**Background**

A rental firm hires out aircraft to farms and land surveyors for crop mapping and long inspection flights. Battery drones come back for charging too often. The firm wants a petrol-electric multirotor drone that carries its own camera and sensor heads for a whole working session. Hirers load it into vans, set it down hard and leave it in the rain.

**Goals**

- Carry 7 kg and hover for 2.5 h without refuelling.
- Supply 7.5 kW continuously at 50 V, the voltage of the firm's test bench.
- Have full thrust of at least 1.5 times the hover thrust at every corner.
- Hover for 60 s after the engine stops, to land.
- Let anyone standing at the aircraft, or the pilot by radio, stop all rotors. The rotors must not start while anything moved for transport is unsecured.
- Let the depot change a damaged rotor unit or payload mount with hand tools.

**Constraints**

- Take off from a pad 2.5 m square.
- Stow, propellers fitted, on 1.1 × 1.1 m of van floor under a 1.6 m roof.
- Weigh at most 36 kg without fuel and payload, for a two-person lift.
- Survive landings at 1 m/s on hard ground.
- Work in rain, dust and air at 40 °C.
- The firm's payloads hang under the front on four M4 screws, 80 mm apart across and 65 mm fore and aft, and take 12 V at 2 A.
- 100 aircraft a year, at a build cost near €25,000 each.
- The maker is a machining and sheet-metal shop. It cannot laminate composites, and the budget pays for one simple mould.

## Design

**Fifty kilograms, and who lifts them**

I start with a take-off mass of 50 kg: 7 kg of payload, 11 kg of petrol and 32 kg of aircraft. Motors draw about 135 A in hover and fans, pumps and avionics 5 A, so the bus gives 140 A × 50 V = 7.0 kW. At an estimated 730 g/kWh that burns 5.1 kg/h at first and about 4.3 kg/h at the mean mass of 44.5 kg, so 11 kg lasts 2.5 h.

Eight rotors in a flat ring are efficient, but 864 mm propellers need a ring radius of at least 432 / sin 22.5° = 1,129 mm. That makes 3.1 m over the blades, too wide for the pad. Four single rotors fit, but each motor then does the work of two: about 6.8 N m at the front in hover. I choose four coaxial pairs on a 1,200 mm square. They span 2,064 mm over the blades, and two 3.5 N m motors share each corner. The senses of each pair are opposed. A pair gives 240 N at full throttle.

**Fuel in front, engine behind**

A tank in the middle would keep the trim constant as it empties, but the engine needs that space, and petrol would sit over its cylinders. I put the generator set behind the centre and the tank ahead of it. The tank's lower part drops through the frame, so 23 L fit without a tall tank on the deck.

The price is a centre of mass about 83 mm ahead of the rotors' centre. A front pair then hovers at 490 / 4 × (1 + 83/600) = 140 N, and each front motor works at about 3.4 of its 3.5 N m.

The frame is two 2 mm aluminium plates, 52 mm apart, with milled walls and four root blocks between them. Full throttle bends it by at most 480 N × 0.6 m = 288 N m. Over 54 mm between the plates' middles that is 5.3 kN in each plate. Beside the opening over the electronics, 91 mm of the upper plate remains on each side: 364 mm² in all, or about 15 MPa, where 6061-T6 yields at about 240. Strength is easy, so buckling rules, and six pillars tie the plates together behind the tank and over the engine mounts. The buckling stress of the strips beside the opening is still to be calculated. Carbon plates would be lighter, but the shop cannot laminate, and I keep to the cost aim by not buying them in. Laser-cut 6061 it is.

The tank is polyethylene, rotationally moulded, and it takes the one mould in the budget. It needs a barrier grade for petrol. Polyethylene swells, so the tank has 5 mm of play all round in a nylon liner, and its tabs and clamps are slotted.

The set hangs on a cradle between four pairs of rubber bushes. Steel washers, 28 mm across under 16.2 mm cradle holes, still hold it if the rubber is gone. The water jackets shed about 6.3 kW at the flight's mean power of 5.9 kW. Two radiators in series take 105 W/K, so the coolant stands 60 K over the air: 100 °C on a 40 °C day. At the full 7.5 kW the heat rises in proportion to 8.0 kW, and the coolant to 116 °C. Each radiator has its own fan, because a hovering aircraft has no airspeed to rely on.

**Arms that fold, and prove that they are locked**

Arms that unplug would put heavy contacts in hirers' hands every day. Arms that fold down would hit the floor: the axis is 440 mm up, and the rear rotors alone lie 386 mm beyond their hinges, with 432 mm of blade after that. So the arms fold up, 105°, past the vertical, where a spring catch holds them.

Open, a fluted collar runs over each joint as a union nut, M50 × 1.5. It pulls on a 45° cone and presses the faces together. At full throttle a front hinge sees 240 N × 0.485 m = 117 N m. Outside its sockets the stub is worst at the root block's mouth: 240 N × 0.559 m = 134 N m on a 35 × 1.5 tube is 106 MPa. The front arm tube, 35 × 1.2, sees 90 MPa at the end of its sleeve. Drawn 7075 yields at about 450 MPa, over four times either stress. Fatigue at the tubes' screw holes, and whether a collar tightened by hand keeps the faces shut at 117 N m, remain to be worked out.

An inductive switch on each hinge faces a steel ring on the collar, and the flight controller arms the motors only while all four see steel. The arm's leads pass a 20 mm way below the hinge pin. Their 18 mm plug fits through it, and a loop in the frame gives the 40 mm that folding draws.

At each arm's end a milled mount holds the speed controllers and grips the tube. Motors stand on turned posts above and below it. Each shaft runs in two 6901 bearings, retained both ways because the lower motor hangs upside down.

**Landing hard, with no mould to spare**

At 50 kg and 1 m/s the legs must absorb ½ × 50 × 1² = 25 J. Dampers would add parts to service; I let the legs bend. They are 22 × 1.5 tubes of 7075, splayed 21.5°, on skids 668 mm apart. Cross braces share their bending. Leg sockets and brace tees are bonded as well as bolted, so a bent leg means changing a bonded pair of legs with its brace, not one tube.

At 100 aircraft the tees number 400 of each kind a year. A mould at, say, €8,000 would add €20 to each in the first year, and the budget has no second mould. I have them laser-sintered in nylon, like the nose, hood, liner and masts. That also allows ribs and undercuts. Blocks, mounts and clamps are milled with corner radii that a normal cutter reaches. Brackets and shields are cut and bent.

**Power, and stopping it**

The plus leads of generator and buffer battery meet at a latching contactor, and behind it a heavy copper board feeds two 120 A sockets for each arm. A red button at the rear, or the radio, opens the contactor; ignition, fuel pump and fuel valve drop with it. Two supply boards feed the flight controller separately.

Assembly runs from the bottom plate upward: walls and root blocks, belly units, generator set, landing gear, silencer, cooling, electronics, deck. Then come arms, hatch, tank, battery and, last, propellers. Twelve screws open the hatch over the electronics with the tank in place. The battery is under two wing nuts.

**Against the brief**

- Payload pattern 80 × 65, 12 V 2 A: met. 7 kg hangs about 17 N on each post, but the nylon nose's grip on its inserts, under landing shocks and creep, isn't shown and needs a sum and a pull test.
- 2.5 h hover: probably missed. The estimate gives 2.5 h with 32 kg of aircraft, but leads, hoses and coolant come on top, and each kilogram of fuel left behind costs about 14 minutes. The empty aircraft, complete, must come down to 32 kg. Plates and walls weigh only about 3 kg in all, so other parts must give most of it; how much each can spare has to be worked out. Even then 11 kg / 4.3 kg/h is only 2% over the 2.5 h, so the burn must be measured in hover.
- 7.5 kW at 50 V: the set is rated for it; continuous running in hot air is to be tested. Hover at take-off leaves only 0.5 kW, and the battery must cover gusts.
- Thrust 1.5 times hover: 240 / 140 = 1.7 at the front, the worst corner; to be tested on a thrust stand.
- 60 s without the engine: 4.4 Ah / 140 A = 113 s from full charge; to be tested with sagging cells.
- Stop by radio, and start interlock: provided; to be tested without propellers. A broken control wire leaves the contactor closed, so a check of that circuit before arming must be added.
- Stop at the aircraft: missed. The red button lies behind a 336 mm gap between the rear propellers, where nobody should reach in while they turn. It must move to the end of a folding rear boom, more than 600 + 432 = 1,032 mm behind the centre, whose lock joins the start interlock; that adds weight. Its hinge, its lock and its stowed place have to be worked out. The model below has neither this boom nor the savings in mass, and both must be made before release.
- Hand-tool repair: met for a rotor unit, which leaves with two pinch screws, one clocking screw and a plug. Payload posts have two flats for a 5.5 mm spanner, because pliers slip on a round post. They are to be tested: the spanner must break the threadlocker without shearing the stud's 3 mm neck.
- Pad: met, 2.06 m.
- Stowed: met with the blades laid along their arms, about 0.9 × 0.9 m and 1.4 m high. Nothing on the aircraft holds the blades there, so four red straps, not in the model yet, must come with it: one goes round each arm and the blades above and below it, and comes off before the start. The interlock must also learn to notice a forgotten one.
- 36 kg empty: to be weighed. The specification states 32 kg, which is what 50 kg leaves after payload and petrol, but my tally of parts comes to about that before leads, hoses and coolant. What goes beyond 32 kg must come out of the fuel.
- 1 m/s landing: legs sized for 1.1 m/s, but their stress isn't shown; it has to be worked out, also for one skid landing first, and the legs then drop-tested.
- Rain and dust: gasket, drains and sealed fans are there; to be tested. 40 °C: coolant at up to 116 °C by estimate, only 6 K under the cap's 122 °C; to be tested.
- €25,000: not costed; parts and labour must be priced before release. Aluminium for carbon, sintering for moulds and one tank mould serve it.

Three weak spots remain. A full tank with the payload makes about 56 kg, which overloads the front motors and the generator, so hirers must fill by the level reading. The flight controller refuses to arm above 11 kg of petrol, less whatever the empty aircraft weighs beyond 32 kg; that gives up full tanks without payload too. The front motors have 3% of torque in hand, too little to trust to an estimate: their heat in hover at 40 °C must be measured, and stronger motors fitted if it is too high. And if one front motor fails at full load, its partner gives 120 N where 140 N is needed: the pair softens that failure but does not cover it. The flight controller then shifts 40 N from this corner and 40 N from the opposite one to the other two, which leaves the partner 140 − 40 = 100 N, and lands at once. It also has the other three pairs cancel the lone rotor's torque, or the aircraft would spin. Whether the motors bear all that until touchdown has to be tested on a tether.

design.py (build123d, millimetres) builds the pieces and their assembly, and ends with product, the parts list, where each made piece names the folder of its shop programs. Its other words: bodies: what moves as one, the first standing still; joins: how the copies of a body hold; joints: a tree, each at 0 in the pose drawn; stops: copies that meet at the end of a range; couples: gears, screws, belts and cables; cables: drawn only; order: each copy with the way it comes from, and how far; show: about six seconds of the product at work; carries: the load of its use; yearly: how many are made in a year; spec: the ratings, loads, sizes and flows of such a product; drives: what moves each axis; tools: tool points with their payload; balances: it walks, flies, swims or balances. Part 1 of 5:

FILE: design.py
"""Petrol-electric multirotor: four folding arms, eight rotors in coaxial pairs, a plug-in fuel tank."""

import math
from collections import defaultdict

from build123d import *


X, Y, Z = Vector(1, 0, 0), Vector(0, 1, 0), Vector(0, 0, 1)
BOTH = (-1, 1)
CUT = Mode.SUBTRACT
PITCH = {3: 0.5, 4: 0.7, 5: 0.8, 6: 1.0}  # ISO metric coarse
CLEAR = {3: 3.4, 4: 4.5, 5: 5.5, 6: 6.6}
LEAD_IN = 0.5


def polar(radius, angle, z=0):
    return Vector(radius * math.cos(math.radians(angle)), radius * math.sin(math.radians(angle)), z)


def mirrored(half):
    """A closed outline from its half on the +x side."""
    return [*half, *[(-x, y) for x, y in reversed(half)]]


def flipped(half):
    """A closed outline from its half on the +y side."""
    return [*half, *[(x, -y) for x, y in reversed(half)]]


def plain(at, along, d, depth, **more):
    return {"at": tuple(Vector(at)), "along": tuple(along), "d": d, "depth": depth, **more}


def tapped(at, along, size, depth, pitch=None):
    lead = pitch or PITCH[size]
    return plain(at, along, round(size - lead, 2), depth + 3 * lead, tap=size, tap_depth=depth, **({"pitch": pitch} if pitch else {}))


# ---------------------------------------------------------------- layout
ROTOR_SPACING = 1200
ROTOR_RADIUS = ROTOR_SPACING / math.sqrt(2)
ARM_Z = 440
PAYLOAD_KG, ARM_THRUST = 7, 240  # newtons of a rotor pair at full throttle
# Take-off mass is 50 kg at most: 32 kg of aircraft, the payload, and 11 kg of petrol for 2.5 h (15 of the tank's 23 L). The flight controller doesn't arm with more petrol.
# With the payload the centre of mass lies 83 ahead of the middle, and a front pair hovers at 140 N, each motor at 3.4 of its 3.5 N m.
CORNER = 177  # x and y of the root blocks and of the legs' upper ends

# ---------------------------------------------------------------- centre frame
PLATE_T, CORE_H = 2, 52
FLOOR_Z = ARM_Z - CORE_H / 2
BELLY_Z = FLOOR_Z - PLATE_T
DECK_Z = FLOOR_Z + CORE_H + PLATE_T
BLOCK_W, BLOCK_SCREW = 54, 21.5
FRAME_SIDE, FRAME_END = CORNER + BLOCK_W / math.sqrt(2), 322
FRAME_OUTLINE = mirrored([(CORNER, -FRAME_END), (CORNER, -FRAME_SIDE), (FRAME_SIDE, -CORNER), (FRAME_SIDE, CORNER), (CORNER, FRAME_SIDE), (CORNER, FRAME_END)])
RAIL_T, RAIL_WEB, RAIL_FLANGE, RAIL_RIB, RAIL_CORNER = 10, 2, 2, 8, 6  # pockets
SIDE_RAIL_L, SIDE_RAIL_SCREWS = 332, (-161, -50, 50, 161)
SHORT_RAIL_L, SHORT_RAIL_SCREWS = 96, (-43, 43)
SHORT_RAIL_Y = FRAME_END - RAIL_T - SHORT_RAIL_L / 2
BEAM_L, BEAM_SCREWS = 2 * CORNER, (-172, -58, 58, 172)
BLOCK_REACH = BLOCK_SCREW * math.sqrt(2)
BAY_HALF, BAY_FRONT, BAY_BACK, BAY_NOSE_HALF, BAY_NOSE = 124, 65, 182, 58, 28  # the opening over the electronics, behind the tank
HATCH_LAP, HATCH_T, HATCH_SEAL_T, HATCH_GAP = 14, 1.5, 3, 2
BRIDGE_PILLARS = [(s * 55, -108) for s in BOTH]  # keep the deck from buckling behind the tank's well
DRAINS, DRAIN_D = [(s * x, y) for s in BOTH for x, y in ((196, 124), (155, -300), (155, 300))], 4  # none lies over the silencer
CLINCH = {3: (4.2, 6.3, 1.5), 4: (5.4, 7.9, 2)}  # self-clinching nuts: hole, body, height

# ---------------------------------------------------------------- arms and hinges
TUBE_D, TUBE_WALL, STUB_WALL = 35, 1.2, 1.5
SOCKET_D, BLOCK_BORE = 35.3, 35.1  # bonded and slit sockets take drawn tube to EN 754-7; the root block takes the turned stub
SLEEVE_D, NECK_D, NECK_L, NECK_SLIT = 42, 37.95, 12, 2.5
RING_BORE, RING_REACH, RING_EAR, RING_SCREW = 38, 30, 7, 25
BLOCK_SOCKET, BLOCK_WAY, BLOCK_SLITS = 54, 32, (45, 135, 225, 315)
BLOCK_POCKET_X, BLOCK_POCKET_R, BLOCK_POCKETS = 16, 3.2, [(-23, 23, 20.6), (15.5, 23, 14), (-23, -15.5, 14)]  # from z, to z, floor
BLOCK_WAIST = (-24, 24, 11)  # between the screws' ends the first pocket runs on: from x, to x, half its height
FOLD_RADIUS = {"Front": 363, "Rear": 462}
FOLD_ANGLE = 105  # upward and past centre, where a catch holds it
PIN_D, PIN_L, PIN_Z, TONGUE_BORE = 4, 30, 15.5, 4.1
KNUCKLE_R, KNUCKLE_FILLET, KNUCKLE_ROOM, TONGUE_W, FORK_W, FORK_DEPTH = 5, 2.6, 7.4, 15, 15.2, 16
CATCH_X, CATCH_D, CATCH_PIN, CATCH_STROKE = 10, 6, 4.8, 5  # a plunger in the tongue springs out behind the folded fork
TONGUE_TIP = CATCH_X + KNUCKLE_R
SPIGOT_D, HINGE_WAY, ROOT_WAY, ROOT_WEB = 48.4, 20, 31, -9
ROOT_END, ROOT_FLOOR, ROOT_BOLT, ROOT_LAND, LAND_D = -66, -24, -44, -25, 49.6
HEAD_END, HEAD_FLOOR, HEAD_BOLT, HEAD_CONE, HEAD_WEB = 96, 19, 78, 24, 5
COLLAR_D, COLLAR_START, COLLAR_END, COLLAR_BAND, COLLAR_BAND_L = 57, -21, 36, 53.5, 7
COLLAR_THREAD, COLLAR_PITCH, THREAD_FROM, THREAD_TO, RELIEF_D, RELIEF_L = 50, 1.5, -15, -1, 47.8, 2.5
COLLAR_MOUTH, COLLAR_BORE, COLLAR_SLIDE = COLLAR_THREAD + 0.4, COLLAR_THREAD - COLLAR_PITCH, SLEEVE_D + 0.1
DRAG_CORD, DRAG_GROOVE, DRAG_FROM, DRAG_TO = 1.5, 44.6, 31, 33  # an O-ring in the collar drags on the sleeve
TARGET_LIP, TARGET_L, TARGET_PRESS = 1, 4, 0.08  # a steel ring on the collar's mouth, which the lock sensor faces along the arm
SENSOR_D, SENSOR_PITCH, SENSOR_L, SENSOR_RADIUS = 4, 0.5, 12, 27.1
SENSOR_GAP = 0.7  # of 0.81 assured on steel; it is set to drop out before the collar is a quarter of a turn loose
SENSOR_X = COLLAR_START - TARGET_LIP - SENSOR_GAP
SENSOR_RING_T, SENSOR_LOBE, SENSOR_WAY_X, SENSOR_WAY_D, SENSOR_LEAD_D = 3, 5, -41, 3, 1.5
FLUTES, FLUTE_D, FLUTE_DEPTH = 16, 12, 1.6
BOLT_PLAY, ARM_BOLT_PLAY = 4.1, 5.1  # holes of the screws that clock the tubes

# ---------------------------------------------------------------- motor mount
MOUNT_HALF, LID_T, MOUNT_FLOOR = 14, 3, 3
MOUNT_TIP, MOUNT_BACK, BARREL_END, BARREL_FLOOR = 46, -66, -106, -70
MOUNT_OUTLINE = flipped([(MOUNT_TIP, 25), (-36, 37), (-48, 37), (MOUNT_BACK, 23)])
MOUNT_ROOM = flipped([(42, 16.5), (30, 16.5), (27, 25), (-28, 33), (-33, 26.5), (-54, 26.5), (-63, 19.5)])
MOUNT_EDGE, MOUNT_ROOM_R, LID_BEVEL = 3, 4.2, 1
LID_SCREWS = [(x, s * y) for x, y in ((35, 22), (-38, 31.5)) for s in BOTH]
EAR_W, EAR_TOP, EAR_FILLET, EAR_SLIT, EAR_SCREW_Z, EAR_SCREWS = 16, 32, 4.2, 3, 26.5, (-99, -86)
EAR_SLIT_END, EAR_SLIT_FLOOR = -62, HINGE_WAY / 2 - 0.5  # the slit parts the socket's floor down to the cable way, so that the barrel can close
LEAD_HOLE_X, MOUNT_CLOCK_X = -46, -92
VENT_D, VENTS = 3, [(-4 + 7 * k, z) for k in range(5) for z in (-5, 3)]
WINDOW, WINDOW_RECESS, WINDOW_SINK = (22, 10, 2.6), (36, 16, 2.6), 1.5
POST_D, POST_BORE, POST_H, POST_END, POST_PILOT = 56, 49, 36, 4, 20
POST_HOLLOW, POST_HOLLOW_Z = 53, (13, 31)
POST_SPIGOT, POST_SPIGOT_BORE, POST_SPIGOT_H, POST_SCREW_Z, POST_ANGLES = 48.95, 37, 12, 6.5, (0, 120, 240)
MOTOR_Z = MOUNT_HALF + POST_H
MOTOR_SCREWS = [polar(18, a) for a in (45, 135, 225, 315)]  # four M4 on a 36 circle
ESC_SIZE, ESC_X, ESC_SCREWS = (58, 36, 21), -1, (-11, 11)

# ---------------------------------------------------------------- motor and propeller
BELL_D, BELL_FROM, BELL_TO, BELL_SEAT, BELL_SPOKES, BELL_NOTCHES = 104, 6, 34, 38, 6, 18
BELL_SEAM = (29, 29.5)  # between the magnet ring and its spoked end
STATOR_D, STATOR_FROM, STATOR_TO, SLOTS, TOOTH_W = 96, 11, 25, 36, 3
SHAFT_D, BEARING_D, BEARING_W, BEARING_Z = 12, 24, 6, (3, 22)  # 6901
MOTOR_LEAD = Vector(-40, 0, 2.5)
PROP_D, HUB_D, HUB_T, PROP_PILOT = 864, 40, 11, 10
PROP_SCREWS = [polar(11.5, a) for a in (45, 135, 225, 315)]  # four M4 on a 23 circle
PROP_PLATE_D, PROP_PLATE_T = 36, 3
# radius, leading edge y and z, trailing edge y and z, thickness
BLADE = [(12, 18, 0, -18, 0, 10), (32, 18, 0.5, -17, -1, 10), (54, 20, 1.5, -19, -4, 9), (78, 23, 3, -29, -14, 8), (102, 25, 3, -46, -24, 7.5),
         (126, 26, 3, -56, -29, 7), (152, 26, 3, -54, -26.5, 6.5), (180, 26, 2.5, -49.5, -22, 6), (210, 25.5, 2, -44.5, -18, 5.4),
         (240, 24.5, 1.4, -40, -15, 4.8), (272, 23.5, 0.7, -36, -12.7, 4.2), (305, 22.3, -0.2, -32.3, -10.8, 3.7), (340, 21, -1.2, -29, -9.6, 3.3),
         (375, 19.5, -2.2, -26.2, -9, 2.9), (410, 17.5, -3, -24, -9, 2.5)]
BLADE_TIP = [BLADE[-1], (420, 16, -3.2, -23, -8.7, 2.2), (428, 12, -3.6, -20, -7.8, 1.9), (PROP_D / 2, 6, -4.2, -15, -6.8, 1.6)]

# ---------------------------------------------------------------- landing gear
GEAR_D, GEAR_WALL, LEG_WALL, SPLAY = 22, 1.2, 1.5, 21.5  # the legs spring back from a landing at 1.1 m/s
SKID_Z, SKID_L, BRACE_Z = 14, 584, 173
LEG_DOWN = Vector(math.sin(math.radians(SPLAY)), 0, -math.cos(math.radians(SPLAY)))
LEG_ACROSS = Vector(-LEG_DOWN.Z, 0, LEG_DOWN.X)
BRACE_DOWN, SKID_DOWN = ((z - BELLY_Z) / LEG_DOWN.Z for z in (BRACE_Z, SKID_Z))
LEG_START, LEG_L = 12, 402
LEG_SOCKET_D, LEG_SOCKET_BORE, LEG_SHOULDER, LEG_MOUTH, LEG_BOLT, LEG_FLANGE_T = 29, 22.3, 14, 50, 34, 6
LEG_FLANGE = flipped([(19, 37), (-6, 37), (-37, 6)])
LEG_PAD, LEG_WAY = (-14, 19, 15.5), 16
LEG_SCREWS = [(0, -BLOCK_REACH), (0, BLOCK_REACH), (-BLOCK_REACH, 0)]
TEE_D, TEE_BORE, TEE_HALF, TEE_REACH, TEE_BOLT, TEE_FLAT, TEE_BOSS = 28, 22.3, 23, 48, 36, 14.5, 10
TEE_RIB, TEE_GUSSET = 4, (-22, 17)
BRACE_SHORT = 20  # from the leg's axis to the brace's end
BRACE_X = CORNER + LEG_DOWN.X * BRACE_DOWN
BRACE_L = round(2 * (BRACE_X - BRACE_SHORT))

# ---------------------------------------------------------------- tank (heights from its shoulder)
PAD_T, PAD_W, TANK_PLAY = 3, 10, 5  # the play takes 1 % of moulding tolerance and 2 % of swelling
LINER_T, LINER_FIT, LINER_LIP, LINER_SKIRT = 1.5, 0.2, 3, 3
TANK_Z, TANK_WALL, TANK_ROUND, TANK_EDGE, TANK_FILLET = DECK_Z + PAD_T, 3.5, 14, 7, 3
TANK_HALF, TANK_FRONT, TANK_BACK, TANK_TOP = 178, -308, 10, 153
WELL_HALF, WELL_FRONT, WELL_BACK, WELL_BOTTOM = 143, -286, -130, -311
WELL_BEVEL = ((WELL_HALF, -215), (95, WELL_BACK))
EAVE, GABLE, REAR_EAVE, HIP, CROWN = (TANK_HALF, TANK_FRONT, 69), (68, TANK_FRONT, 111), (TANK_HALF, TANK_BACK, 67), (146, -25, 127), (98, -115, TANK_TOP)
TANK_FACETS = [(EAVE, CROWN, GABLE), (EAVE, HIP, CROWN), (EAVE, REAR_EAVE, HIP), (GABLE, (0, -190, TANK_TOP), (0, *GABLE[1:])), (REAR_EAVE, (0, *REAR_EAVE[1:]), (0, -30, TANK_TOP))]
SLOPE_TOP, SLOPE_FOOT = Vector(0, WELL_BACK, -181), Vector(0, -225, WELL_BOTTOM)
SLOPE = Plane(origin=SLOPE_TOP, x_dir=X, z_dir=X.cross(SLOPE_FOOT - SLOPE_TOP))  # the well's sloping back, y downhill
WELL_FACETS = [((*WELL_BEVEL[0], 0), (*WELL_BEVEL[1], 0), (*WELL_BEVEL[0], 1)),
               ((WELL_HALF, 0, -243), (36, 0, WELL_BOTTOM), (WELL_HALF, 1, -243)),
               (SLOPE_TOP, SLOPE_TOP + X, SLOPE_FOOT)]
FILLER_Y, FILLER_D, FILLER_PITCH, FILLER_H, FILLER_BORE, FILLER_PILOT, FILLER_RELIEF = -110, 132, 3, 23, 116, 122, 6
OUTLET_Y, OUTLET_L, BOSS_D, BOSS_H, BOSS_PILOT, BOSS_RISE, STANDPIPE = -256, 22, 28, 11, 20, 5, 23
GAUGE_DOWN, GAUGE_L = 80, 28  # the level sensor
SEAL_CORD, SEAL_ROOM, SEAL_DEPTH = 2, 15, 1.6
TAB_X, TAB_Z, TAB_W, TAB_T, TAB_FOOT, TAB_H, TAB_SCREW_Y, TAB_FLOAT = 152, 34, 24, 2, 34, 48, 22, 4
LUG_D, LUG_H, LUG_INSERT_D, LUG_INSERT_L = 22, 14, 6, 10
CLAMP_X, CLAMP_DOWN, CLAMP_W, CLAMP_T, CLAMP_D = 75, 100, 20, 6, 30  # tie the tank to the front brace
RIB_Y, RIB_R, RIB_DEPTH = -70, 14, 7  # stiffens the shoulder's underside
CAP_D, CAP_TAPER, CAP_H, CAP_ROOM, CAP_THREAD_L, CAP_DISH, CAP_DISH_DEPTH, GASKET_T, GASKET_SQUEEZE = 145, 3, 31, 23, 16, 104, 4, 3, 0.45
CAP_Z = TANK_TOP + FILLER_H + GASKET_T - GASKET_SQUEEZE - CAP_ROOM
PORT, PORT_PITCH, BREATHER_HOLE, BREATHER_STUD = 10, 1, 10.2, 10  # M10 x 1 ports of breather and hose barbs
FUEL_HOSE_D, SLEEVED_D, HOSE_CLIPS = 8, 14, (115, 205)  # bare, and in its fire sleeve
FUEL_PUMP_DOWN, FUEL_PUMP_LEG, FUEL_PUMP_TOP, FUEL_PUMP_FOOT, FUEL_PUMP_SLIM = 130, Vector(-22, -22), 35, -43, 22
FUEL_PUMP_INLET, FUEL_PUMP_OUTLET, FUEL_PUMP_BARB = Z * -28, Z * -19, 26
TIE_Z, TIE_W, TIE_T, TIE_EYE = 15, 4.8, 1.2, Vector(0, 16.5)
LEAD_CLIP_X, LEAD_CLIP_L, LEAD_CLIP_EYE = -122, 26, Vector(0, 13.5, -3)
VALVE_X, VALVE_TILT, VALVE_DROP, VALVE_HALF, VALVE_COIL, VALVE_OUTLET_Y = 38, 50, 28, 30, 60, 14

# ---------------------------------------------------------------- nose, masts, battery
NOSE_HALF, NOSE_TIP, NOSE_WING, NOSE_SWEEP, NOSE_ROUND, NOSE_WALL, NOSE_BACK = 78, -477, 4, 42, 22, 2.5, 5
NOSE_H = DECK_Z - BELLY_Z - 1
NOSE_LID_T, NOSE_LID_Z, NOSE_LID_HALF = 2, NOSE_H - 3, 96
NOSE_SCREWS, NOSE_SCREW_Z, NOSE_WAY, NOSE_RIB_H = (30, 68), 40, 15, 40
NOSE_EAR_SCREWS = [(s * CORNER, RAIL_T / 2 - FRAME_END, ARM_Z + t * 11) for s in BOTH for t in BOTH]  # the wings wrap the front beam's ends
PAYLOAD_POSTS = [(s * 40, y) for s in BOTH for y in (-462, -397)]
PAYLOAD_D, PAYLOAD_L, PAYLOAD_SINK, PAYLOAD_THREAD, INSERT_D, INSERT_L = 7, 60, 12, 12, 5, 8
PAYLOAD_Z = BELLY_Z + PAYLOAD_SINK - PAYLOAD_L
PAYLOAD_LEAD_Y, PLUG_Z, CORD_GRIP_D = -458, 365, 8
MAST_D, MAST_BORE, MAST_PILOT, FOOT_D, FOOT_T, MAST_H, CUP_D, CUP_H, CUP_DEPTH = 17, 9, 13, 46, 5.5, 166, 39, 20, 2
MAST_SCREWS = [polar(18, a) for a in (30, 150, 270)]
FRONT_MAST, REAR_MAST, PUCK_MAST = (0, -425), (0, 297), (146, 286)
ANTENNA_D, ANTENNA_H, PUCK_MAST_H, PUCK_W, PUCK_H = 30, 56, 153, 47, 19
HOOD_HALF, HOOD_FRONT, HOOD_BACK, HOOD_H, HOOD_WALL, HOOD_ROUND = 116, 198, 270, 92, 1.6, 10
BATTERY_SIZE, BATTERY_Y, CUSHION_T, CUSHION_GAP = (150, 54, 82), 234, 6, 4
HOOD_RODS, HOOD_ROD_L = [(s * 100, 222) for s in BOTH], 120
HOOD_RIB_X, HOOD_RIB_Z, HOOD_PLAY, HOOD_SLOT = 35, (15, 70), 0.5, (32, 68)
DECK_SOCKETS, DECK_SOCKET_HOLE, DECK_SOCKET_SCREW, DECK_SOCKET_T, DECK_SOCKET_H, DECK_SOCKET_PITCH = [(s * 56, 292) for s in BOTH], (37, 18), 23, 3, 34, 19
PADDLE_Y = 35
BUTTON_X, BUTTON_D, BUTTON_L, STOP_X, STOP_D, STOP_L = 115, 12, 18, -26, 16, 28

# ---------------------------------------------------------------- generator set and cooling
ENGINE_AT = Vector(0, 100, 310)
ISOLATOR_D, ISOLATOR_H, ISOLATOR_PILOT, ISOLATOR_BORE, CRADLE_T = 25, 12, 16, 10, 4
SPACER_L, SNUBBER_D, SNUBBER_T = 2 * ISOLATOR_H + CRADLE_T, 28, 2
ISOLATOR_X, ISOLATOR_YS = 84, (45, 205)
ISOLATORS = [(s * ISOLATOR_X, y) for s in BOTH for y in ISOLATOR_YS]
CRADLE_Z = BELLY_Z - ISOLATOR_H - CRADLE_T
ENGINE_LUGS, LUG_TOP = [(s * 28, t * 32) for s in BOTH for t in BOTH], CRADLE_Z - ENGINE_AT.Z
CYLINDER_OFFSET, EXHAUST_X, EXHAUST_Z, EXHAUST_SCREW = 8, 72, -40, 20
STAY_AT, STAY_T, PICKUP_AT = Vector(-62, -56, -20), 3, Vector(-71, 59, 0)
ENGINE_OUTLET, ENGINE_OUTLET_WAY, ENGINE_OUTLET_L = Vector(112, -8, 18), Vector(1, -4, 2).normalized(), 32
ENGINE_INLET, MOUTH_AT, MOUTH_ANGLE = Vector(-56, 43, -38), Vector(-258, -234, 11), 204
THROTTLE_Y, SERVO_SCREWS, SERVO_SEAT = -85, (-14.5, 34.5), 38
PILLAR_D, PILLAR_FOOT_THREAD, PILLAR_THREAD = 12, 16, 10
CONTROLLER_Y, CONTROLLER_SCREWS, CONTROLLER_WINDOW = 269, [(s * 86, t * 29) for s in BOTH for t in BOTH], (144, 66)
UNIT_FLANGE_T = 3
IGNITION_Y, IGNITION_HALF, IGNITION_SCREWS = -92, 40, (-46, 46)
GROMMETS, GROMMET_HOLE = [(-182, 100), (182, 100), (76, -100), (150, -114)], 16
FUEL_CLIP_AT = Vector(132, -150, -17)  # under the engine's air box
PHASE_D, PHASE_PITCH = 9, 12  # 25 mm2
# The jackets take 6.3 kW in hover. Each fan drives 0.1 m3/s through the whole of its core (58 W/K); in series at 5 L/min the two shed 105 W/K,
# so the coolant stands 60 K over the air: 100 C on a 40 C day, and the cap holds it to 122 C.
RADIATOR_X, RADIATOR_Y, RADIATOR_TOP, RADIATOR_PORT = 294, 15, 321, 27
RADIATOR_SIZE, RADIATOR_TANK, RADIATOR_TUBES, RADIATOR_FINS = (168, 160, 27), 14, 15, 11
CORE_L = RADIATOR_SIZE[1] - 2 * RADIATOR_TANK
RADIATOR_SCREWS = [(s * 66, t * 55) for s in BOTH for t in BOTH]  # about the bracket's middle
FAN_X, FAN_W, FAN_T, FAN_BORE, FAN_FLANGE, FAN_BOSS, FAN_HUB, FAN_WIRE = -20, 120, 25, 116, 2.5, 14, 48, 1.6
FAN_SCREWS = [(s * 52.5, t * 52.5) for s in BOTH for t in BOTH]  # 120 mm fan pattern
SHROUD_T, SHROUD_H, SHROUD_SLOPE, SHROUD_TAB = 0.8, 18, 25, 12
SHROUD_INNER, SHROUD_KNEE, SHROUD_END = -82, 44, 72
SHROUD_SCREWS = [(s * 60, t * (CORE_L + RADIATOR_TANK) / 2) for s in BOTH for t in BOTH]
ELBOW_REACH, WRAP_FROM, WRAP_L = 44, 10, 14
BRACKET_T, BRACKET_W, BRACKET_WEB_X, BRACKET_LIP_X, BRACKET_TIP_X = 3, 126, 194, 219, 377
BRACKET_WAIST, BRACKET_WAIST_X, BRACKET_WAIST_Z = 42, (204, 224), (62, 82)  # gives the silencer room
BRACKET_SLOTS, BRACKET_SLOT_W, HOSE_HOLE = [(RADIATOR_X + 10 * k - 5, 112 if -5 <= k <= 6 else 96) for k in range(-6, 9)], 7, 20
SHIELD_Y, SHIELD_T, SHIELD_FLANGE, SHIELD_SCREWS = -114, 1.5, 26, [(-170, -97), (-195, -97)]
SHIELD_INNER, SHIELD_OUTER = -160, -204
SHIELD_FACE = [(SHIELD_INNER, -8), (-222, -8), (-268, -34), (-268, -44), (SHIELD_INNER, -44)]  # x, and height from the belly
GUARD_T, GUARD_GAP, GUARD_H, GUARD_FLANGE, GUARD_HALF, GUARD_TIP_HALF, GUARD_SCREWS = 1.5, 10, 174, 30, 41, 28, [(s * 27, 20) for s in BOTH]
GUARD_WING = [(-60, -GUARD_H), (-76, -150), (-76, -30), (-GUARD_HALF, -12)]  # reaches forward under the leg's socket, between the tank and the silencer's second chamber
THERMOSTAT_AT, THERMOSTAT_SCREWS, THERMOSTAT_L = (188, -98), (-20, 20), 58
THERMOSTAT_PORTS = {"engine": (-50, polar(1, 120), 30), "bypass": (-26, -X, 30), "radiator": (-22, Vector(1, 0, -1).normalized(), 34)}  # height, way, reach
HOSE_D, CROSSING_Y, CROSSING_Z, CROSSING_CLIP_X, CROSSING_SCREW = 14, 155, 380, 92, -16  # the hose between the radiators
COLUMN_AT, COLUMN_Z, COLUMN_D, COLUMN_BORE, COLUMN_H = (-248, -20), 426, 35.95, 28, 150
COLUMN_THREAD, COLUMN_PITCH, COLUMN_THREAD_L, COLUMN_BEAD, COLUMN_NECK, CAP_THREAD, CAP_SEAT = 30, 1.5, 10, 38, 32, 34, 10
BASE_D, BASE_H, BASE_BORE, BASE_FLOOR, BASE_PORT_Z = 36, 46, 22, 3, 9
BASE_GROOVES, BASE_GROOVE_D = ((-5, -3), (-10, -8), (-24, -22)), 34
COLUMN_PORT_Z = COLUMN_Z - BASE_H + BASE_PORT_Z
COLUMN_CLAMP_T, COLUMN_CLAMP_BORE, COLUMN_CLAMP_D, COLUMN_CLAMP_FOOT, COLUMN_CLAMP_SCREWS, COLUMN_EAR = 9, 36, 44, 52, (-19, 19), (37, 8, 31)
KEEPER_T, KEEPER_GROOVE, KEEPER_SCREWS, KEEPER_LOBE = 2, 33, [(-28, t * 19) for t in BOTH], 7
KEEPER_Z = ARM_Z + COLUMN_CLAMP_T / 2
PUMP_DOWN, PUMP_OFFSET, PUMP_D, PUMP_HEAD, COOLANT_INLET = 188, 31, 30, Z * 10, Vector(-1, -3, 3).normalized()

# ---------------------------------------------------------------- electronics
BUS_VOLTS, ARM_AMPS, SPACER_H = 50, 65, 8  # an arm's current at the motors' rated torque and full speed
POWER_BOARD, POWER_BOARD_Y, POWER_BOARD_HOLES = (116, 72, 2.4), 103, [(s * 53, t * 31) for s in BOTH for t in BOTH]
POWER_SOCKETS = {"front left": (-90, (-12, -24), (-36, -24)), "front right": (-90, (12, -24), (36, -24)),
                 "rear left": (180, (-42, -1), (-42, 21)), "rear right": (0, (42, -1), (42, 21))}  # the way that the leads leave, plus, minus
SOCKET_BODY, SOCKET_H, SOCKET_REACH, SOCKET_LEAD_Z, SOCKET_PIN_D = 14, 30, 26, 24, 6
MAIN_TERMINALS, TERMINAL_D, TERMINAL_H, TERMINAL_PIN_D = [(-15, 21), (15, 21)], 22, 32, 10  # plus, minus
CONTACTOR_AT, CONTACTOR_SIZE, CONTACTOR_STUDS, CONTACTOR_SCREWS = (-30, 161), (58, 32, 26), (-15, 15), (-22, 22)
SUPPLY_BOARD, SUPPLY_BOARD_AT, SUPPLY_BOARD_HOLES = (112, 60, 1.6), (92, 123), [(s * 52, t * 26) for s in BOTH for t in BOTH]
SUPPLY_PLUGS = {"inlet": (-38, 23), "fan": (-12, 23), "loop": (3, 25), "switched": (39, 21), "steady": (47, 2), "pilot": (47, -14)}
ARM_PLUG_D, ARM_PLUG_X = 18, (-122, -78)
PILOT_Y, PILOT_SIZE = 42, (55, 40, 17)
RADIO_AT, RADIO_SIZE = (160, 50), (44, 70, 18)
RECEIVER_Y, RECEIVER_SIZE = -366, (72, 44, 18)


# ================================================================ features
def rod(start, along, d, length, mode=Mode.ADD):
    with Locations(Plane(origin=start, z_dir=along)):
        Cylinder(d / 2, length, align=(Align.CENTER, Align.CENTER, Align.MIN), mode=mode)


def slab(x0, x1, y0, y1, z0, z1, radius=0, mode=Mode.ADD):
    """A block between these faces, its upright edges rounded."""
    with BuildSketch(Plane.XY.offset(min(z0, z1))) as plan:
        with Locations(((x0 + x1) / 2, (y0 + y1) / 2)):
            RectangleRounded(abs(x1 - x0), abs(y1 - y0), radius) if radius else Rectangle(abs(x1 - x0), abs(y1 - y0))
    extrude(plan.sketch, abs(z1 - z0), dir=Z, mode=mode)


def outline(points, radius=0):
    """A polygon with rounded corners."""
    area = sum(a[0] * b[1] - a[1] * b[0] for a, b in zip(points, [*points[1:], points[0]]))
    with BuildSketch() as plan:
        Polygon(*(points if area > 0 else points[::-1]), align=None)
        if radius:
            fillet(plan.vertices(), radius)
    return plan.sketch


def turned(profile, axis=Axis.Z, mode=Mode.ADD):
    """Revolves a closed profile of (diameter, height) about a main axis."""
    radial = Y if axis == Axis.X else X
    plane = Plane(origin=(0, 0, 0), x_dir=radial, z_dir=radial.cross(axis.direction))
    revolve(plane * outline([(d / 2, h) for d, h in profile]), axis, mode=mode)


def groove(floor, d, heights):
    low, high = heights
    turned([(floor, low), (d + 1, low), (d + 1, high), (floor, high)], mode=CUT)


def drill(holes):
    for hole in holes:
        rod(hole["at"], hole["along"], hole["d"], hole["depth"], CUT)
        if "tap" in hole:
            rod(hole["at"], hole["along"], hole["tap"], hole["tap_depth"], CUT)
        if "countersink" in hole:
            with Locations(Plane(origin=hole["at"], z_dir=hole["along"])):
                Cone(hole["countersink"] / 2, hole["d"] / 2, (hole["countersink"] - hole["d"]) / 2, align=(Align.CENTER, Align.CENTER, Align.MIN), mode=CUT)


def pierce(points, d):
    """Round holes in the open sketch."""
    with Locations(*[tuple(p)[:2] for p in points]):
        Circle(d / 2, mode=CUT)


def lead_in(at, along, d, size=LEAD_IN):
    """The chamfer at the mouth of a bore."""
    with Locations(Plane(origin=at, z_dir=along)):
        Cone(d / 2 + size, d / 2, size, align=(Align.CENTER, Align.CENTER, Align.MIN), mode=CUT)


# ================================================================ centre frame
SIDE_SCREWS = [(s * (FRAME_SIDE - RAIL_T / 2), y) for s in BOTH for y in SIDE_RAIL_SCREWS]
BRACKET_SCREWS = [(x, y) for x, y in SIDE_SCREWS if abs(y) < BRACKET_W / 2]
RAIL_SCREWS = [*SIDE_SCREWS,
               *[(s * (CORNER - RAIL_T / 2), t * SHORT_RAIL_Y + y) for s in BOTH for t in BOTH for y in SHORT_RAIL_SCREWS],
               *[(x, t * (FRAME_END - RAIL_T / 2)) for t in BOTH for x in BEAM_SCREWS]]
BLOCK_SCREWS = [(s * (CORNER + x), t * CORNER + y) for s in BOTH for t in BOTH for x, y in (*LEG_SCREWS, (BLOCK_REACH, 0))]
SUPPLY_SEATS = {s: Pos(s * SUPPLY_BOARD_AT[0], SUPPLY_BOARD_AT[1]) * Rot(0, 0, -90 * s) for s in BOTH}
BOARD_SCREWS = [*[(x, POWER_BOARD_Y + y, POWER_BOARD[2]) for x, y in POWER_BOARD_HOLES],
                *[(*tuple((at * Pos(p)).position)[:2], SUPPLY_BOARD[2]) for at in SUPPLY_SEATS.values() for p in SUPPLY_BOARD_HOLES]]  # x, y, and the board that each holds
TAB_Y = TANK_BACK + LUG_H
TAB_SCREWS = [(s * TAB_X, TAB_Y + TAB_SCREW_Y) for s in BOTH]
DECK_MAST_SCREWS = [(x + p.X, y + p.Y) for x, y in (REAR_MAST, PUCK_MAST) for p in MAST_SCREWS]
CLOCK_SCREWS = [(s * CORNER, t * CORNER) for s in BOTH for t in BOTH]
DECK_SOCKET_SCREWS = [(x + s * DECK_SOCKET_SCREW, y) for x, y in DECK_SOCKETS for s in BOTH]
HATCH_SCREWS = [(s * (x + HATCH_LAP / 2), y) for s in BOTH for x, y in (
    (BAY_NOSE_HALF, BAY_NOSE - HATCH_LAP / 2), (BAY_NOSE_HALF, BAY_FRONT - HATCH_LAP / 2), (BAY_HALF, BAY_FRONT - HATCH_LAP / 2), (BAY_HALF, (BAY_FRONT + BAY_BACK) / 2),
    (BAY_HALF, BAY_BACK + HATCH_LAP / 2), (BAY_HALF / 4, BAY_BACK + HATCH_LAP / 2))]
CONTACTOR_FEET = [(CONTACTOR_AT[0] + x, CONTACTOR_AT[1]) for x in CONTACTOR_SCREWS]
BEVEL_WAY = (Vector(WELL_BEVEL[0]) - WELL_BEVEL[1]).normalized()
GUARD_SEAT = Plane(origin=(-WELL_BEVEL[1][0], WELL_BEVEL[1][1], BELLY_Z), x_dir=(BEVEL_WAY.X, -BEVEL_WAY.Y, 0), z_dir=Z).location * Pos(-6, GUARD_GAP, 0)
BELLY_SCREWS = [*[(x, CONTROLLER_Y + y, UNIT_FLANGE_T) for x, y in CONTROLLER_SCREWS], *[(THERMOSTAT_AT[0], THERMOSTAT_AT[1] + y, UNIT_FLANGE_T) for y in THERMOSTAT_SCREWS],
                *[(x, IGNITION_Y, UNIT_FLANGE_T) for x in IGNITION_SCREWS], *[(s * CROSSING_CLIP_X, CROSSING_Y + CROSSING_SCREW, UNIT_FLANGE_T) for s in BOTH],
                *[(x, y, SHIELD_T) for x, y in SHIELD_SCREWS], *[(*tuple((GUARD_SEAT * Pos(p)).position)[:2], GUARD_T) for p in GUARD_SCREWS]]  # x, y, and the flange that each holds
IGNITION_WAY = (0, IGNITION_Y - 14)


def well_plan(play):
    """The tank's lower part seen from above, grown by play."""
    with BuildSketch() as plan:
        add(outline(mirrored([(WELL_HALF, WELL_FRONT), *WELL_BEVEL]), TANK_ROUND))
        offset(amount=play)
    return plan.sketch


def frame_plan():
    with BuildSketch() as plan:
        add(outline(FRAME_OUTLINE))
        add(well_plan(TANK_PLAY + LINER_T + LINER_FIT), mode=CUT)
        pierce(RAIL_SCREWS, CLEAR[3])
        pierce(BLOCK_SCREWS, CLEAR[4])
    return plan.sketch


def bay_plan(grow=0):
    """The opening over the electronics, grown on every side."""
    nose, side, front = BAY_NOSE_HALF + grow, BAY_HALF + grow, BAY_FRONT - grow
    return outline(mirrored([(nose, BAY_NOSE - grow), (nose, front), (side, front), (side, BAY_BACK + grow)]), HATCH_LAP / 2)


def make_top_plate():
    with BuildPart() as plate:
        with BuildSketch():
            add(frame_plan())
            pierce([*ISOLATORS, *BRIDGE_PILLARS], CLEAR[4])
            pierce(CLOCK_SCREWS, CLEAR[5])
            pierce(DECK_MAST_SCREWS, CLINCH[3][0])
            pierce([REAR_MAST, PUCK_MAST], MAST_PILOT)
            pierce(HOOD_RODS, CLEAR[6])
            pierce([*TAB_SCREWS, *HATCH_SCREWS], CLINCH[4][0])
            pierce(DECK_SOCKET_SCREWS, CLEAR[3])
            with Locations(*DECK_SOCKETS):
                RectangleRounded(*DECK_SOCKET_HOLE, 2, mode=CUT)
            add(bay_plan(), mode=CUT)
        extrude(amount=PLATE_T)
    return plate.part


def make_deck_hatch():
    """Shuts the deck's opening over the electronics; boards, contactor and flight controller are reached with the tank in place"""
    with BuildPart() as hatch:
        with BuildSketch():
            add(bay_plan(HATCH_LAP))
            pierce(HATCH_SCREWS, CLEAR[4])
        extrude(amount=HATCH_T)
    return hatch.part


def make_hatch_gasket():
    """Closed-cell foam, squeezed by a third; it keeps rain and spilt petrol out of the bay"""
    with BuildPart() as gasket:
        with BuildSketch():
            add(bay_plan(HATCH_LAP))
            add(bay_plan(), mode=CUT)
            pierce(HATCH_SCREWS, CLEAR[4])
        extrude(amount=HATCH_SEAL_T)
    return gasket.part


def make_bottom_plate():
    with BuildPart() as plate:
        with BuildSketch():
            add(frame_plan())
            pierce([*ISOLATORS, *BRIDGE_PILLARS], CLEAR[6])
            pierce(CONTACTOR_FEET, CLEAR[4])
            pierce(BELLY_SCREWS, CLINCH[4][0])
            pierce(BOARD_SCREWS, 4.2)  # for self-clinching standoffs M3
            pierce(GROMMETS, GROMMET_HOLE)
            pierce(DRAINS, DRAIN_D)
            with Locations((0, CONTROLLER_Y)):
                RectangleRounded(*CONTROLLER_WINDOW, 12, mode=CUT)  # the generator controller's back shuts it
            pierce([IGNITION_WAY], 10)
        extrude(amount=PLATE_T)
    return plate.part


def rail_pockets(screws):
    """From and to of the pockets between a rail's screw ribs."""
    return [(a + RAIL_RIB / 2, b - RAIL_RIB / 2) for a, b in zip(screws, screws[1:])]


def rail_holes(screws):
    return [tapped((x, s * CORE_H / 2, RAIL_T / 2), -s * Y, 3, 8) for s in BOTH for x in screws]


def web_holes(points, d):
    return [plain((x, y, RAIL_WEB), -Z, d, RAIL_WEB) for x, y in points]


LEFT_RAIL_HOLES = web_holes([(COLUMN_AT[1] + y, 0) for y in COLUMN_CLAMP_SCREWS], CLEAR[4])
RIGHT_RAIL_HOLES = web_holes([(-PADDLE_Y, 0)], 8.2)
FRONT_BEAM_HOLES = [*web_holes([(s * x, BELLY_Z + NOSE_SCREW_Z - ARM_Z) for s in BOTH for x in NOSE_SCREWS], CLEAR[4]), *web_holes([(0, 0)], NOSE_WAY + 3)]
FRONT_BEAM_ENDS = [tapped((x, z - ARM_Z, RAIL_T / 2), -X * math.copysign(1, x), 3, 10) for x, _, z in NOSE_EAR_SCREWS]
REAR_BEAM_HOLES = [*web_holes([(BUTTON_X, 0)], BUTTON_D + 0.2), *web_holes([(STOP_X, 0)], STOP_D + 0.2)]


def rail(length, screws, holes=()):
    """A wall of the frame: along x, its outer face at z = 0."""
    with BuildPart() as wall:
        slab(-length / 2, length / 2, -CORE_H / 2, CORE_H / 2, 0, RAIL_T)
        for start, end in rail_pockets(screws):
            slab(start, end, RAIL_FLANGE - CORE_H / 2, CORE_H / 2 - RAIL_FLANGE, RAIL_WEB, RAIL_T, RAIL_CORNER, CUT)
        drill([*rail_holes(screws), *holes])
    return wall.part


def make_left_rail():
    return rail(SIDE_RAIL_L, SIDE_RAIL_SCREWS, LEFT_RAIL_HOLES)


def make_right_rail():
    return rail(SIDE_RAIL_L, SIDE_RAIL_SCREWS, RIGHT_RAIL_HOLES)


def make_short_rail():
    return rail(SHORT_RAIL_L, SHORT_RAIL_SCREWS)


def make_front_beam():
    return rail(BEAM_L, BEAM_SCREWS, [*FRONT_BEAM_HOLES, *FRONT_BEAM_ENDS])


def make_rear_beam():
    return rail(BEAM_L, BEAM_SCREWS, REAR_BEAM_HOLES)


BLOCK_MOUTH = BLOCK_W / 2 + NECK_L
BLOCK_HOLES = [tapped((s * BLOCK_SCREW, t * BLOCK_SCREW, u * CORE_H / 2), -u * Z, 4, 11) for u in BOTH for s in BOTH for t in BOTH]
BLOCK_HOLES.append(tapped((0, 0, CORE_H / 2), -Z, 5, 11))


def make_root_block():
    """A ring closes its four fingers on the stub; a screw through the deck clocks the stub and keeps it in."""
    with BuildPart() as block:
        Box(BLOCK_W, BLOCK_W, CORE_H)
        rod((BLOCK_W / 2, 0, 0), X, NECK_D, NECK_L)
        rod((BLOCK_MOUTH, 0, 0), -X, BLOCK_BORE, BLOCK_SOCKET, CUT)
        rod((BLOCK_MOUTH, 0, 0), -X, BLOCK_WAY, BLOCK_W + NECK_L, CUT)
        lead_in((BLOCK_MOUTH, 0, 0), -X, BLOCK_BORE)
        with BuildSketch(Plane.YZ.offset(BLOCK_W / 2)):
            with PolarLocations(NECK_D / 2, len(BLOCK_SLITS), BLOCK_SLITS[0]):
                Rectangle(NECK_L, NECK_SLIT)
        extrude(amount=NECK_L, mode=CUT)
        for s in BOTH:
            for low, high, floor in BLOCK_POCKETS:
                pocket = outline(mirrored([(BLOCK_POCKET_X, low), (BLOCK_POCKET_X, high)]), BLOCK_POCKET_R)
                extrude(Plane.XZ.offset(-s * floor) * pocket, BLOCK_W, dir=s * Y, mode=CUT)
            back, front, half = BLOCK_WAIST
            extrude(Plane.XZ.offset(-s * BLOCK_POCKETS[0][2]) * outline(flipped([(front, half), (back, half)]), BLOCK_POCKET_R), BLOCK_W, dir=s * Y, mode=CUT)
        drill(BLOCK_HOLES)
    return block.part


PILLAR_FLATS = (10, CORE_H - 6, CORE_H)  # across flats, from, to
PILLAR_HOLES = [tapped((0, 0, 0), Z, 6, PILLAR_FOOT_THREAD), tapped((0, 0, CORE_H), -Z, 4, PILLAR_THREAD)]


def make_deck_pillar():
    """Ties the two plates together over each engine mount and behind the tank"""
    with BuildPart() as pillar:
        rod((0, 0, 0), Z, PILLAR_D, CORE_H)
        drill(PILLAR_HOLES)
        for s in BOTH:
            slab(-PILLAR_D, PILLAR_D, s * PILLAR_FLATS[0] / 2, s * PILLAR_D, *PILLAR_FLATS[1:], mode=CUT)
    return pillar.part


# ================================================================ arms
STUB_START = CORNER * math.sqrt(2) + BLOCK_MOUTH - BLOCK_SOCKET
STUB_L = {end: math.floor(r + ROOT_FLOOR - STUB_START) for end, r in FOLD_RADIUS.items()}
ARM_L = {end: math.floor(ROTOR_RADIUS + BARREL_FLOOR - r - HEAD_FLOOR) for end, r in FOLD_RADIUS.items()}
STUB_HOLES = {end: [plain((ROOT_BOLT - ROOT_FLOOR, 0, TUBE_D / 2), -Z, ARM_BOLT_PLAY, TUBE_D),
                    plain((CORNER * math.sqrt(2) - r - ROOT_FLOOR, 0, TUBE_D / 2), -Z, ARM_BOLT_PLAY + 0.1, 5),
                    plain((SENSOR_WAY_X - ROOT_FLOOR, -TUBE_D / 2, 0), Y, SENSOR_WAY_D, TUBE_D)] for end, r in FOLD_RADIUS.items()}
ARM_HOLES = {end: [plain((HEAD_BOLT - HEAD_FLOOR, 0, TUBE_D / 2), -Z, ARM_BOLT_PLAY, TUBE_D),
                   plain((ROTOR_RADIUS + MOUNT_CLOCK_X - r - HEAD_FLOOR, 0, -TUBE_D / 2), Z, 3.2, 4)] for end, r in FOLD_RADIUS.items()}


def tube(d, wall, start, end, holes):
    with BuildPart() as length:
        with BuildSketch(Plane.YZ.offset(start)):
            Circle(d / 2)
            Circle(d / 2 - wall, mode=CUT)
        extrude(amount=end - start)
        drill(holes)
    return length.part


def make_front_stub():
    return tube(TUBE_D, STUB_WALL, -STUB_L["Front"], 0, STUB_HOLES["Front"])


def make_rear_stub():
    return tube(TUBE_D, STUB_WALL, -STUB_L["Rear"], 0, STUB_HOLES["Rear"])


def make_front_arm_tube():
    return tube(TUBE_D, TUBE_WALL, 0, ARM_L["Front"], ARM_HOLES["Front"])


def make_rear_arm_tube():
    return tube(TUBE_D, TUBE_WALL, 0, ARM_L["Rear"], ARM_HOLES["Rear"])


def cone_end(d):
    """Where the 45 degree cone that the collar pulls on has fallen to this diameter."""
    return HEAD_CONE + (SPIGOT_D - d) / 2

def clocking_holes(x):
    """For two short screws that end in the tube's wall and leave its bore to the leads."""
    return [tapped((x, 0, s * SLEEVE_D / 2), -s * Z, 5, 6) for s in BOTH]


ROOT_OUTSIDE = [(NECK_D, ROOT_END), (NECK_D, ROOT_END + NECK_L), (SLEEVE_D, ROOT_END + NECK_L), (SLEEVE_D, ROOT_LAND), (LAND_D, ROOT_LAND), (LAND_D, THREAD_FROM - RELIEF_L),
                (RELIEF_D, THREAD_FROM - RELIEF_L), (RELIEF_D, THREAD_FROM), (COLLAR_THREAD, THREAD_FROM), (COLLAR_THREAD, THREAD_TO), (RELIEF_D, 0), (RELIEF_D, TONGUE_TIP + 1)]
ROOT_INSIDE = [(SOCKET_D + 2 * LEAD_IN, ROOT_END), (SOCKET_D, ROOT_END + LEAD_IN), (SOCKET_D, ROOT_FLOOR), (ROOT_WAY, ROOT_FLOOR), (ROOT_WAY, ROOT_WEB - 3), (HINGE_WAY, ROOT_WEB),
               (HINGE_WAY, TONGUE_TIP + 1)]
HEAD_OUTSIDE = [(NECK_D, HEAD_END), (NECK_D, HEAD_END - NECK_L), (SLEEVE_D - 1, HEAD_END - NECK_L), (SLEEVE_D, HEAD_END - NECK_L - 1), (SLEEVE_D, cone_end(SLEEVE_D)),
                (SPIGOT_D, HEAD_CONE), (SPIGOT_D, -KNUCKLE_R)]
HEAD_INSIDE = [(SOCKET_D + 2 * LEAD_IN, HEAD_END), (SOCKET_D, HEAD_END - LEAD_IN), (SOCKET_D, HEAD_FLOOR), (ROOT_WAY, HEAD_FLOOR), (ROOT_WAY, HEAD_WEB + 3), (HINGE_WAY, HEAD_WEB),
               (HINGE_WAY, -KNUCKLE_R)]
# The sensor's lead comes in through a bush in the rear side, where bending leaves the wall unstressed; the hole opposite, for the other arm, is stopped with sealant
ROOT_HOLES = [*clocking_holes(ROOT_BOLT), plain((SENSOR_WAY_X, -SLEEVE_D / 2, 0), Y, SENSOR_WAY_D, SLEEVE_D)]
HEAD_HOLES = clocking_holes(HEAD_BOLT)


def knuckle_side(way):
    """A hinge half seen along its pin: butt face, knuckle and the mitre that stops the fold. It reaches toward way; the root's knuckle runs on as the tongue."""
    reach, high, tongue = 2 * HEAD_END, COLLAR_D / 2, CATCH_X if way < 0 else 0
    with BuildSketch() as side:
        add(outline([(way * reach, -high), (0, -high), (0, PIN_Z), (way * (high - PIN_Z) * math.tan(math.radians(FOLD_ANGLE / 2)), high), (way * reach, high)]))
        with Locations((tongue / 2, PIN_Z)):
            SlotCenterToCenter(tongue, 2 * KNUCKLE_R) if tongue else Circle(KNUCKLE_R)
        corners = [v for v in side.vertices() if abs(math.hypot(v.X, v.Y - PIN_Z) - KNUCKLE_R) < 0.01 and way * v.X > -0.01]
        fillet([v for v in corners if v.Y < PIN_Z + KNUCKLE_R - 0.01], KNUCKLE_FILLET)
    return side.sketch


def neck_slit(end):
    """Splits both walls of the neck that ends at x = end; its root is round."""
    with BuildSketch(Plane.XZ) as slit:
        with Locations((end, 0)):
            SlotOverall(2 * NECK_L, NECK_SLIT)
    extrude(slit.sketch, NECK_D, both=True, mode=CUT)


def make_hinge_root():
    """Carries the collar's thread, and the tongue with the catch."""
    with BuildPart() as half:
        turned([*ROOT_OUTSIDE, *ROOT_INSIDE[::-1]], Axis.X)
        extrude(Plane.XZ * knuckle_side(-1), COLLAR_D, both=True, mode=Mode.INTERSECT)
        for s in BOTH:
            rod((0, s * TONGUE_W / 2, PIN_Z), s * Y, 2 * KNUCKLE_ROOM, SLEEVE_D, CUT)
            slab(0, 2 * TONGUE_TIP, s * TONGUE_W / 2, s * SLEEVE_D, 0, COLLAR_D, mode=CUT)
        rod((0, -TONGUE_W, PIN_Z), Y, TONGUE_BORE, 2 * TONGUE_W, CUT)
        rod((CATCH_X, -TONGUE_W, PIN_Z), Y, CATCH_D, 2 * TONGUE_W, CUT)
        neck_slit(ROOT_END)
        drill(ROOT_HOLES)
    return half.part


def make_hinge_head():
    with BuildPart() as half:
        turned([*HEAD_OUTSIDE, *HEAD_INSIDE[::-1]], Axis.X)
        extrude(Plane.XZ * knuckle_side(1), COLLAR_D, both=True, mode=Mode.INTERSECT)
        slab(-FORK_DEPTH, FORK_DEPTH, -FORK_W / 2, FORK_W / 2, 0, COLLAR_D, mode=CUT)
        rod((0, -SLEEVE_D, PIN_Z), Y, PIN_D, 2 * SLEEVE_D, CUT)
        neck_slit(HEAD_END)
        drill(HEAD_HOLES)
    return half.part


COLLAR_OUTSIDE = [(COLLAR_BAND - 1, COLLAR_START), (COLLAR_BAND, COLLAR_START + LEAD_IN), (COLLAR_BAND, COLLAR_START + COLLAR_BAND_L), (COLLAR_D, COLLAR_START + COLLAR_BAND_L + 2),
                  (COLLAR_D, COLLAR_END - 4), (COLLAR_D - 8, COLLAR_END)]
COLLAR_INSIDE = [(COLLAR_MOUTH, COLLAR_START), (COLLAR_MOUTH, THREAD_FROM), (COLLAR_THREAD, THREAD_FROM), (COLLAR_THREAD, THREAD_TO + 2 * COLLAR_PITCH), (COLLAR_BORE, THREAD_TO + 2 * COLLAR_PITCH),
                 (COLLAR_BORE, cone_end(COLLAR_BORE)), (COLLAR_SLIDE, cone_end(COLLAR_SLIDE)), (COLLAR_SLIDE, DRAG_FROM), (DRAG_GROOVE, DRAG_FROM), (DRAG_GROOVE, DRAG_TO),
                 (COLLAR_SLIDE, DRAG_TO), (COLLAR_SLIDE, COLLAR_END)]
FLUTE_RADIUS = COLLAR_D / 2 + FLUTE_D / 2 - FLUTE_DEPTH


def make_lock_collar():
    """A union nut: it runs on the root's thread and pulls on the head's cone, which centres the head and presses the butt faces together."""
    with BuildPart() as collar:
        turned([*COLLAR_OUTSIDE, *COLLAR_INSIDE[::-1]], Axis.X)
        with BuildSketch(Plane.YZ.offset(COLLAR_START)):
            with PolarLocations(FLUTE_RADIUS, FLUTES):
                Circle(FLUTE_D / 2)
        extrude(amount=COLLAR_END - COLLAR_START, mode=CUT)
    return collar.part


def make_collar_ring():
    with BuildPart() as ring:
        Torus((DRAG_GROOVE + SLEEVE_D) / 4, DRAG_CORD / 2)
    return ring.part


def make_catch_body():
    with BuildPart() as body:
        turned([(0, -TONGUE_W), (CATCH_D + 0.07, -TONGUE_W), (CATCH_D + 0.07, 0), (CATCH_PIN + 0.06, 0), (CATCH_PIN + 0.06, 1 - TONGUE_W), (0, 1 - TONGUE_W)])
    return body.part


def make_catch_pin():
    """As the open fork's cheek holds it in."""
    tip = (FORK_W - TONGUE_W) / 2
    with BuildPart() as pin:
        turned([(0, -10), (CATCH_PIN, -10), (CATCH_PIN, tip - 0.3), (CATCH_PIN - 0.6, tip), (0, tip)])
    return pin.part


TARGET_OUTSIDE = [(COLLAR_D - 1, TARGET_L), (COLLAR_D, TARGET_L - LEAD_IN), (COLLAR_D, 0)]
TARGET_INSIDE = [(COLLAR_BAND + LEAD_IN, TARGET_L), (COLLAR_BAND - TARGET_PRESS, TARGET_L - LEAD_IN), (COLLAR_BAND - TARGET_PRESS, TARGET_LIP), (COLLAR_MOUTH, TARGET_LIP), (COLLAR_MOUTH, 0)]


def make_collar_target():
    """Pressed on the collar up to its lip, whose face gives the lock sensor steel at any turn of the collar"""
    with BuildPart() as target:
        turned([*TARGET_OUTSIDE, *TARGET_INSIDE[::-1]])
    return target.part


SENSOR_RING_HOLES = [tapped((SENSOR_RADIUS, 0, SENSOR_RING_T), -Z, SENSOR_D, SENSOR_RING_T + 1, SENSOR_PITCH)]


def sensor_ring_plan():
    with BuildSketch() as plan:
        Circle(LAND_D / 2)
        with Locations((SENSOR_RADIUS, 0)):
            Circle(SENSOR_LOBE)
        fillet([v for v in plan.vertices() if abs(v.Y) > 1], SENSOR_RING_T)
        pierce([(0, 0)], SLEEVE_D + 0.3)
    return plan.sketch


def make_sensor_ring():
    """Bonded against the root's land with its lobe to the rear; the lock sensor is screwed through it to its gap, and locked by a nut"""
    with BuildPart() as ring:
        extrude(sensor_ring_plan(), SENSOR_RING_T)
        drill(SENSOR_RING_HOLES)
    return ring.part


def make_lock_sensor():
    """Its face lies at z = 0."""
    with BuildPart() as sensor:
        rod((0, 0, 0), -Z, SENSOR_D, SENSOR_L)
    return sensor.part


def make_sensor_grommet():
    """Lines the way of the sensor's lead through sleeve and stub"""
    depth = (SLEEVE_D - TUBE_D) / 2 + STUB_WALL + 0.5
    with BuildPart() as bush:
        turned([(SENSOR_LEAD_D, -depth), (SENSOR_WAY_D, -depth), (SENSOR_WAY_D, 0), (SENSOR_WAY_D + 2, 0), (SENSOR_WAY_D + 2, 1), (SENSOR_LEAD_D, 1)])
    return bush.part


def pinch_holes(at, along, ear, slit):
    """An M4 screw across a slit: clear in the first ear, tapped in the second."""
    beyond = Vector(at) + along * (ear + slit / 2)
    return [plain(at, along, CLEAR[4], ear - slit / 2 + 1), tapped(beyond, along, 4, ear - slit / 2 + 2)]


RING_HOLES = pinch_holes((RING_SCREW, RING_EAR + 1, NECK_L / 2), -Y, RING_EAR + 1, NECK_SLIT)


def ring_plan():
    with BuildSketch() as plan:
        Circle(SLEEVE_D / 2)
        Rectangle(RING_REACH, 2 * RING_EAR + 2, align=(Align.MIN, Align.CENTER))
        fillet([v for v in plan.vertices() if 0 < v.X < SLEEVE_D / 2], 2.6)
    return plan.sketch


def make_clamp_ring():
    with BuildPart() as ring:
        extrude(ring_plan(), NECK_L)
        rod((0, 0, 0), Z, RING_BORE, NECK_L, CUT)
        lead_in((0, 0, NECK_L), -Z, RING_BORE)
        lead_in((0, 0, 0), Z, RING_BORE)
        slab(0, RING_REACH, -NECK_SLIT / 2, NECK_SLIT / 2, 0, NECK_L, mode=CUT)
        drill(RING_HOLES)
    return ring.part


# ================================================================ motor mount
def spigot_holes(z):
    return [tapped(polar(POST_SPIGOT / 2, a, z), -polar(1, a), 4, (POST_SPIGOT - POST_SPIGOT_BORE) / 2 + 2) for a in POST_ANGLES]


def spigot(z, way):
    """The ring that a motor post slips over, standing on the face at z."""
    top = z + way * POST_SPIGOT_H
    turned([(POST_SPIGOT_BORE, z), (POST_SPIGOT, z), (POST_SPIGOT, top - way * LEAD_IN), (POST_SPIGOT - 2 * LEAD_IN, top), (POST_SPIGOT_BORE, top)])


def mount_side(x):
    """Half the mount's width at x, along its long flank."""
    (x0, y0), (x1, y1) = MOUNT_OUTLINE[:2]
    return y0 + (y1 - y0) * (x - x0) / (x1 - x0)


MOUNT_RIM = MOUNT_HALF - LID_T
MOUNT_LID_HOLES = [tapped((x, y, MOUNT_RIM), -Z, 3, 9) for x, y in LID_SCREWS]
MOUNT_HOLES = [*spigot_holes(-MOUNT_HALF - POST_SCREW_Z),
               *[plain((x, s * (mount_side(x) + 0.5), z), -s * Y, VENT_D, 6) for s in BOTH for x, z in VENTS],
               *[h for x in EAR_SCREWS for h in pinch_holes((x, -EAR_W / 2, EAR_SCREW_Z), Y, EAR_W / 2, EAR_SLIT)],
               *[plain((ESC_X + x, 0, -MOUNT_HALF), Z, CLEAR[3], MOUNT_FLOOR + 1) for x in ESC_SCREWS],
               tapped((MOUNT_CLOCK_X, 0, -SLEEVE_D / 2), Z, 3, 5)]


def mount_plan():
    with BuildSketch() as plan:
        add(outline(MOUNT_OUTLINE))
        fillet([v for v in plan.vertices() if v.X > MOUNT_BACK + 1], MOUNT_EDGE)
    return plan.sketch


def barrel_section():
    with BuildSketch() as section:
        Circle(SLEEVE_D / 2)
        Rectangle(EAR_W, EAR_TOP, align=(Align.CENTER, Align.MIN))
        fillet([v for v in section.vertices() if 1 < v.Y < SLEEVE_D / 2], EAR_FILLET)
        fillet(section.vertices().group_by(Axis.Y)[-1], 1.5)
    return section.sketch
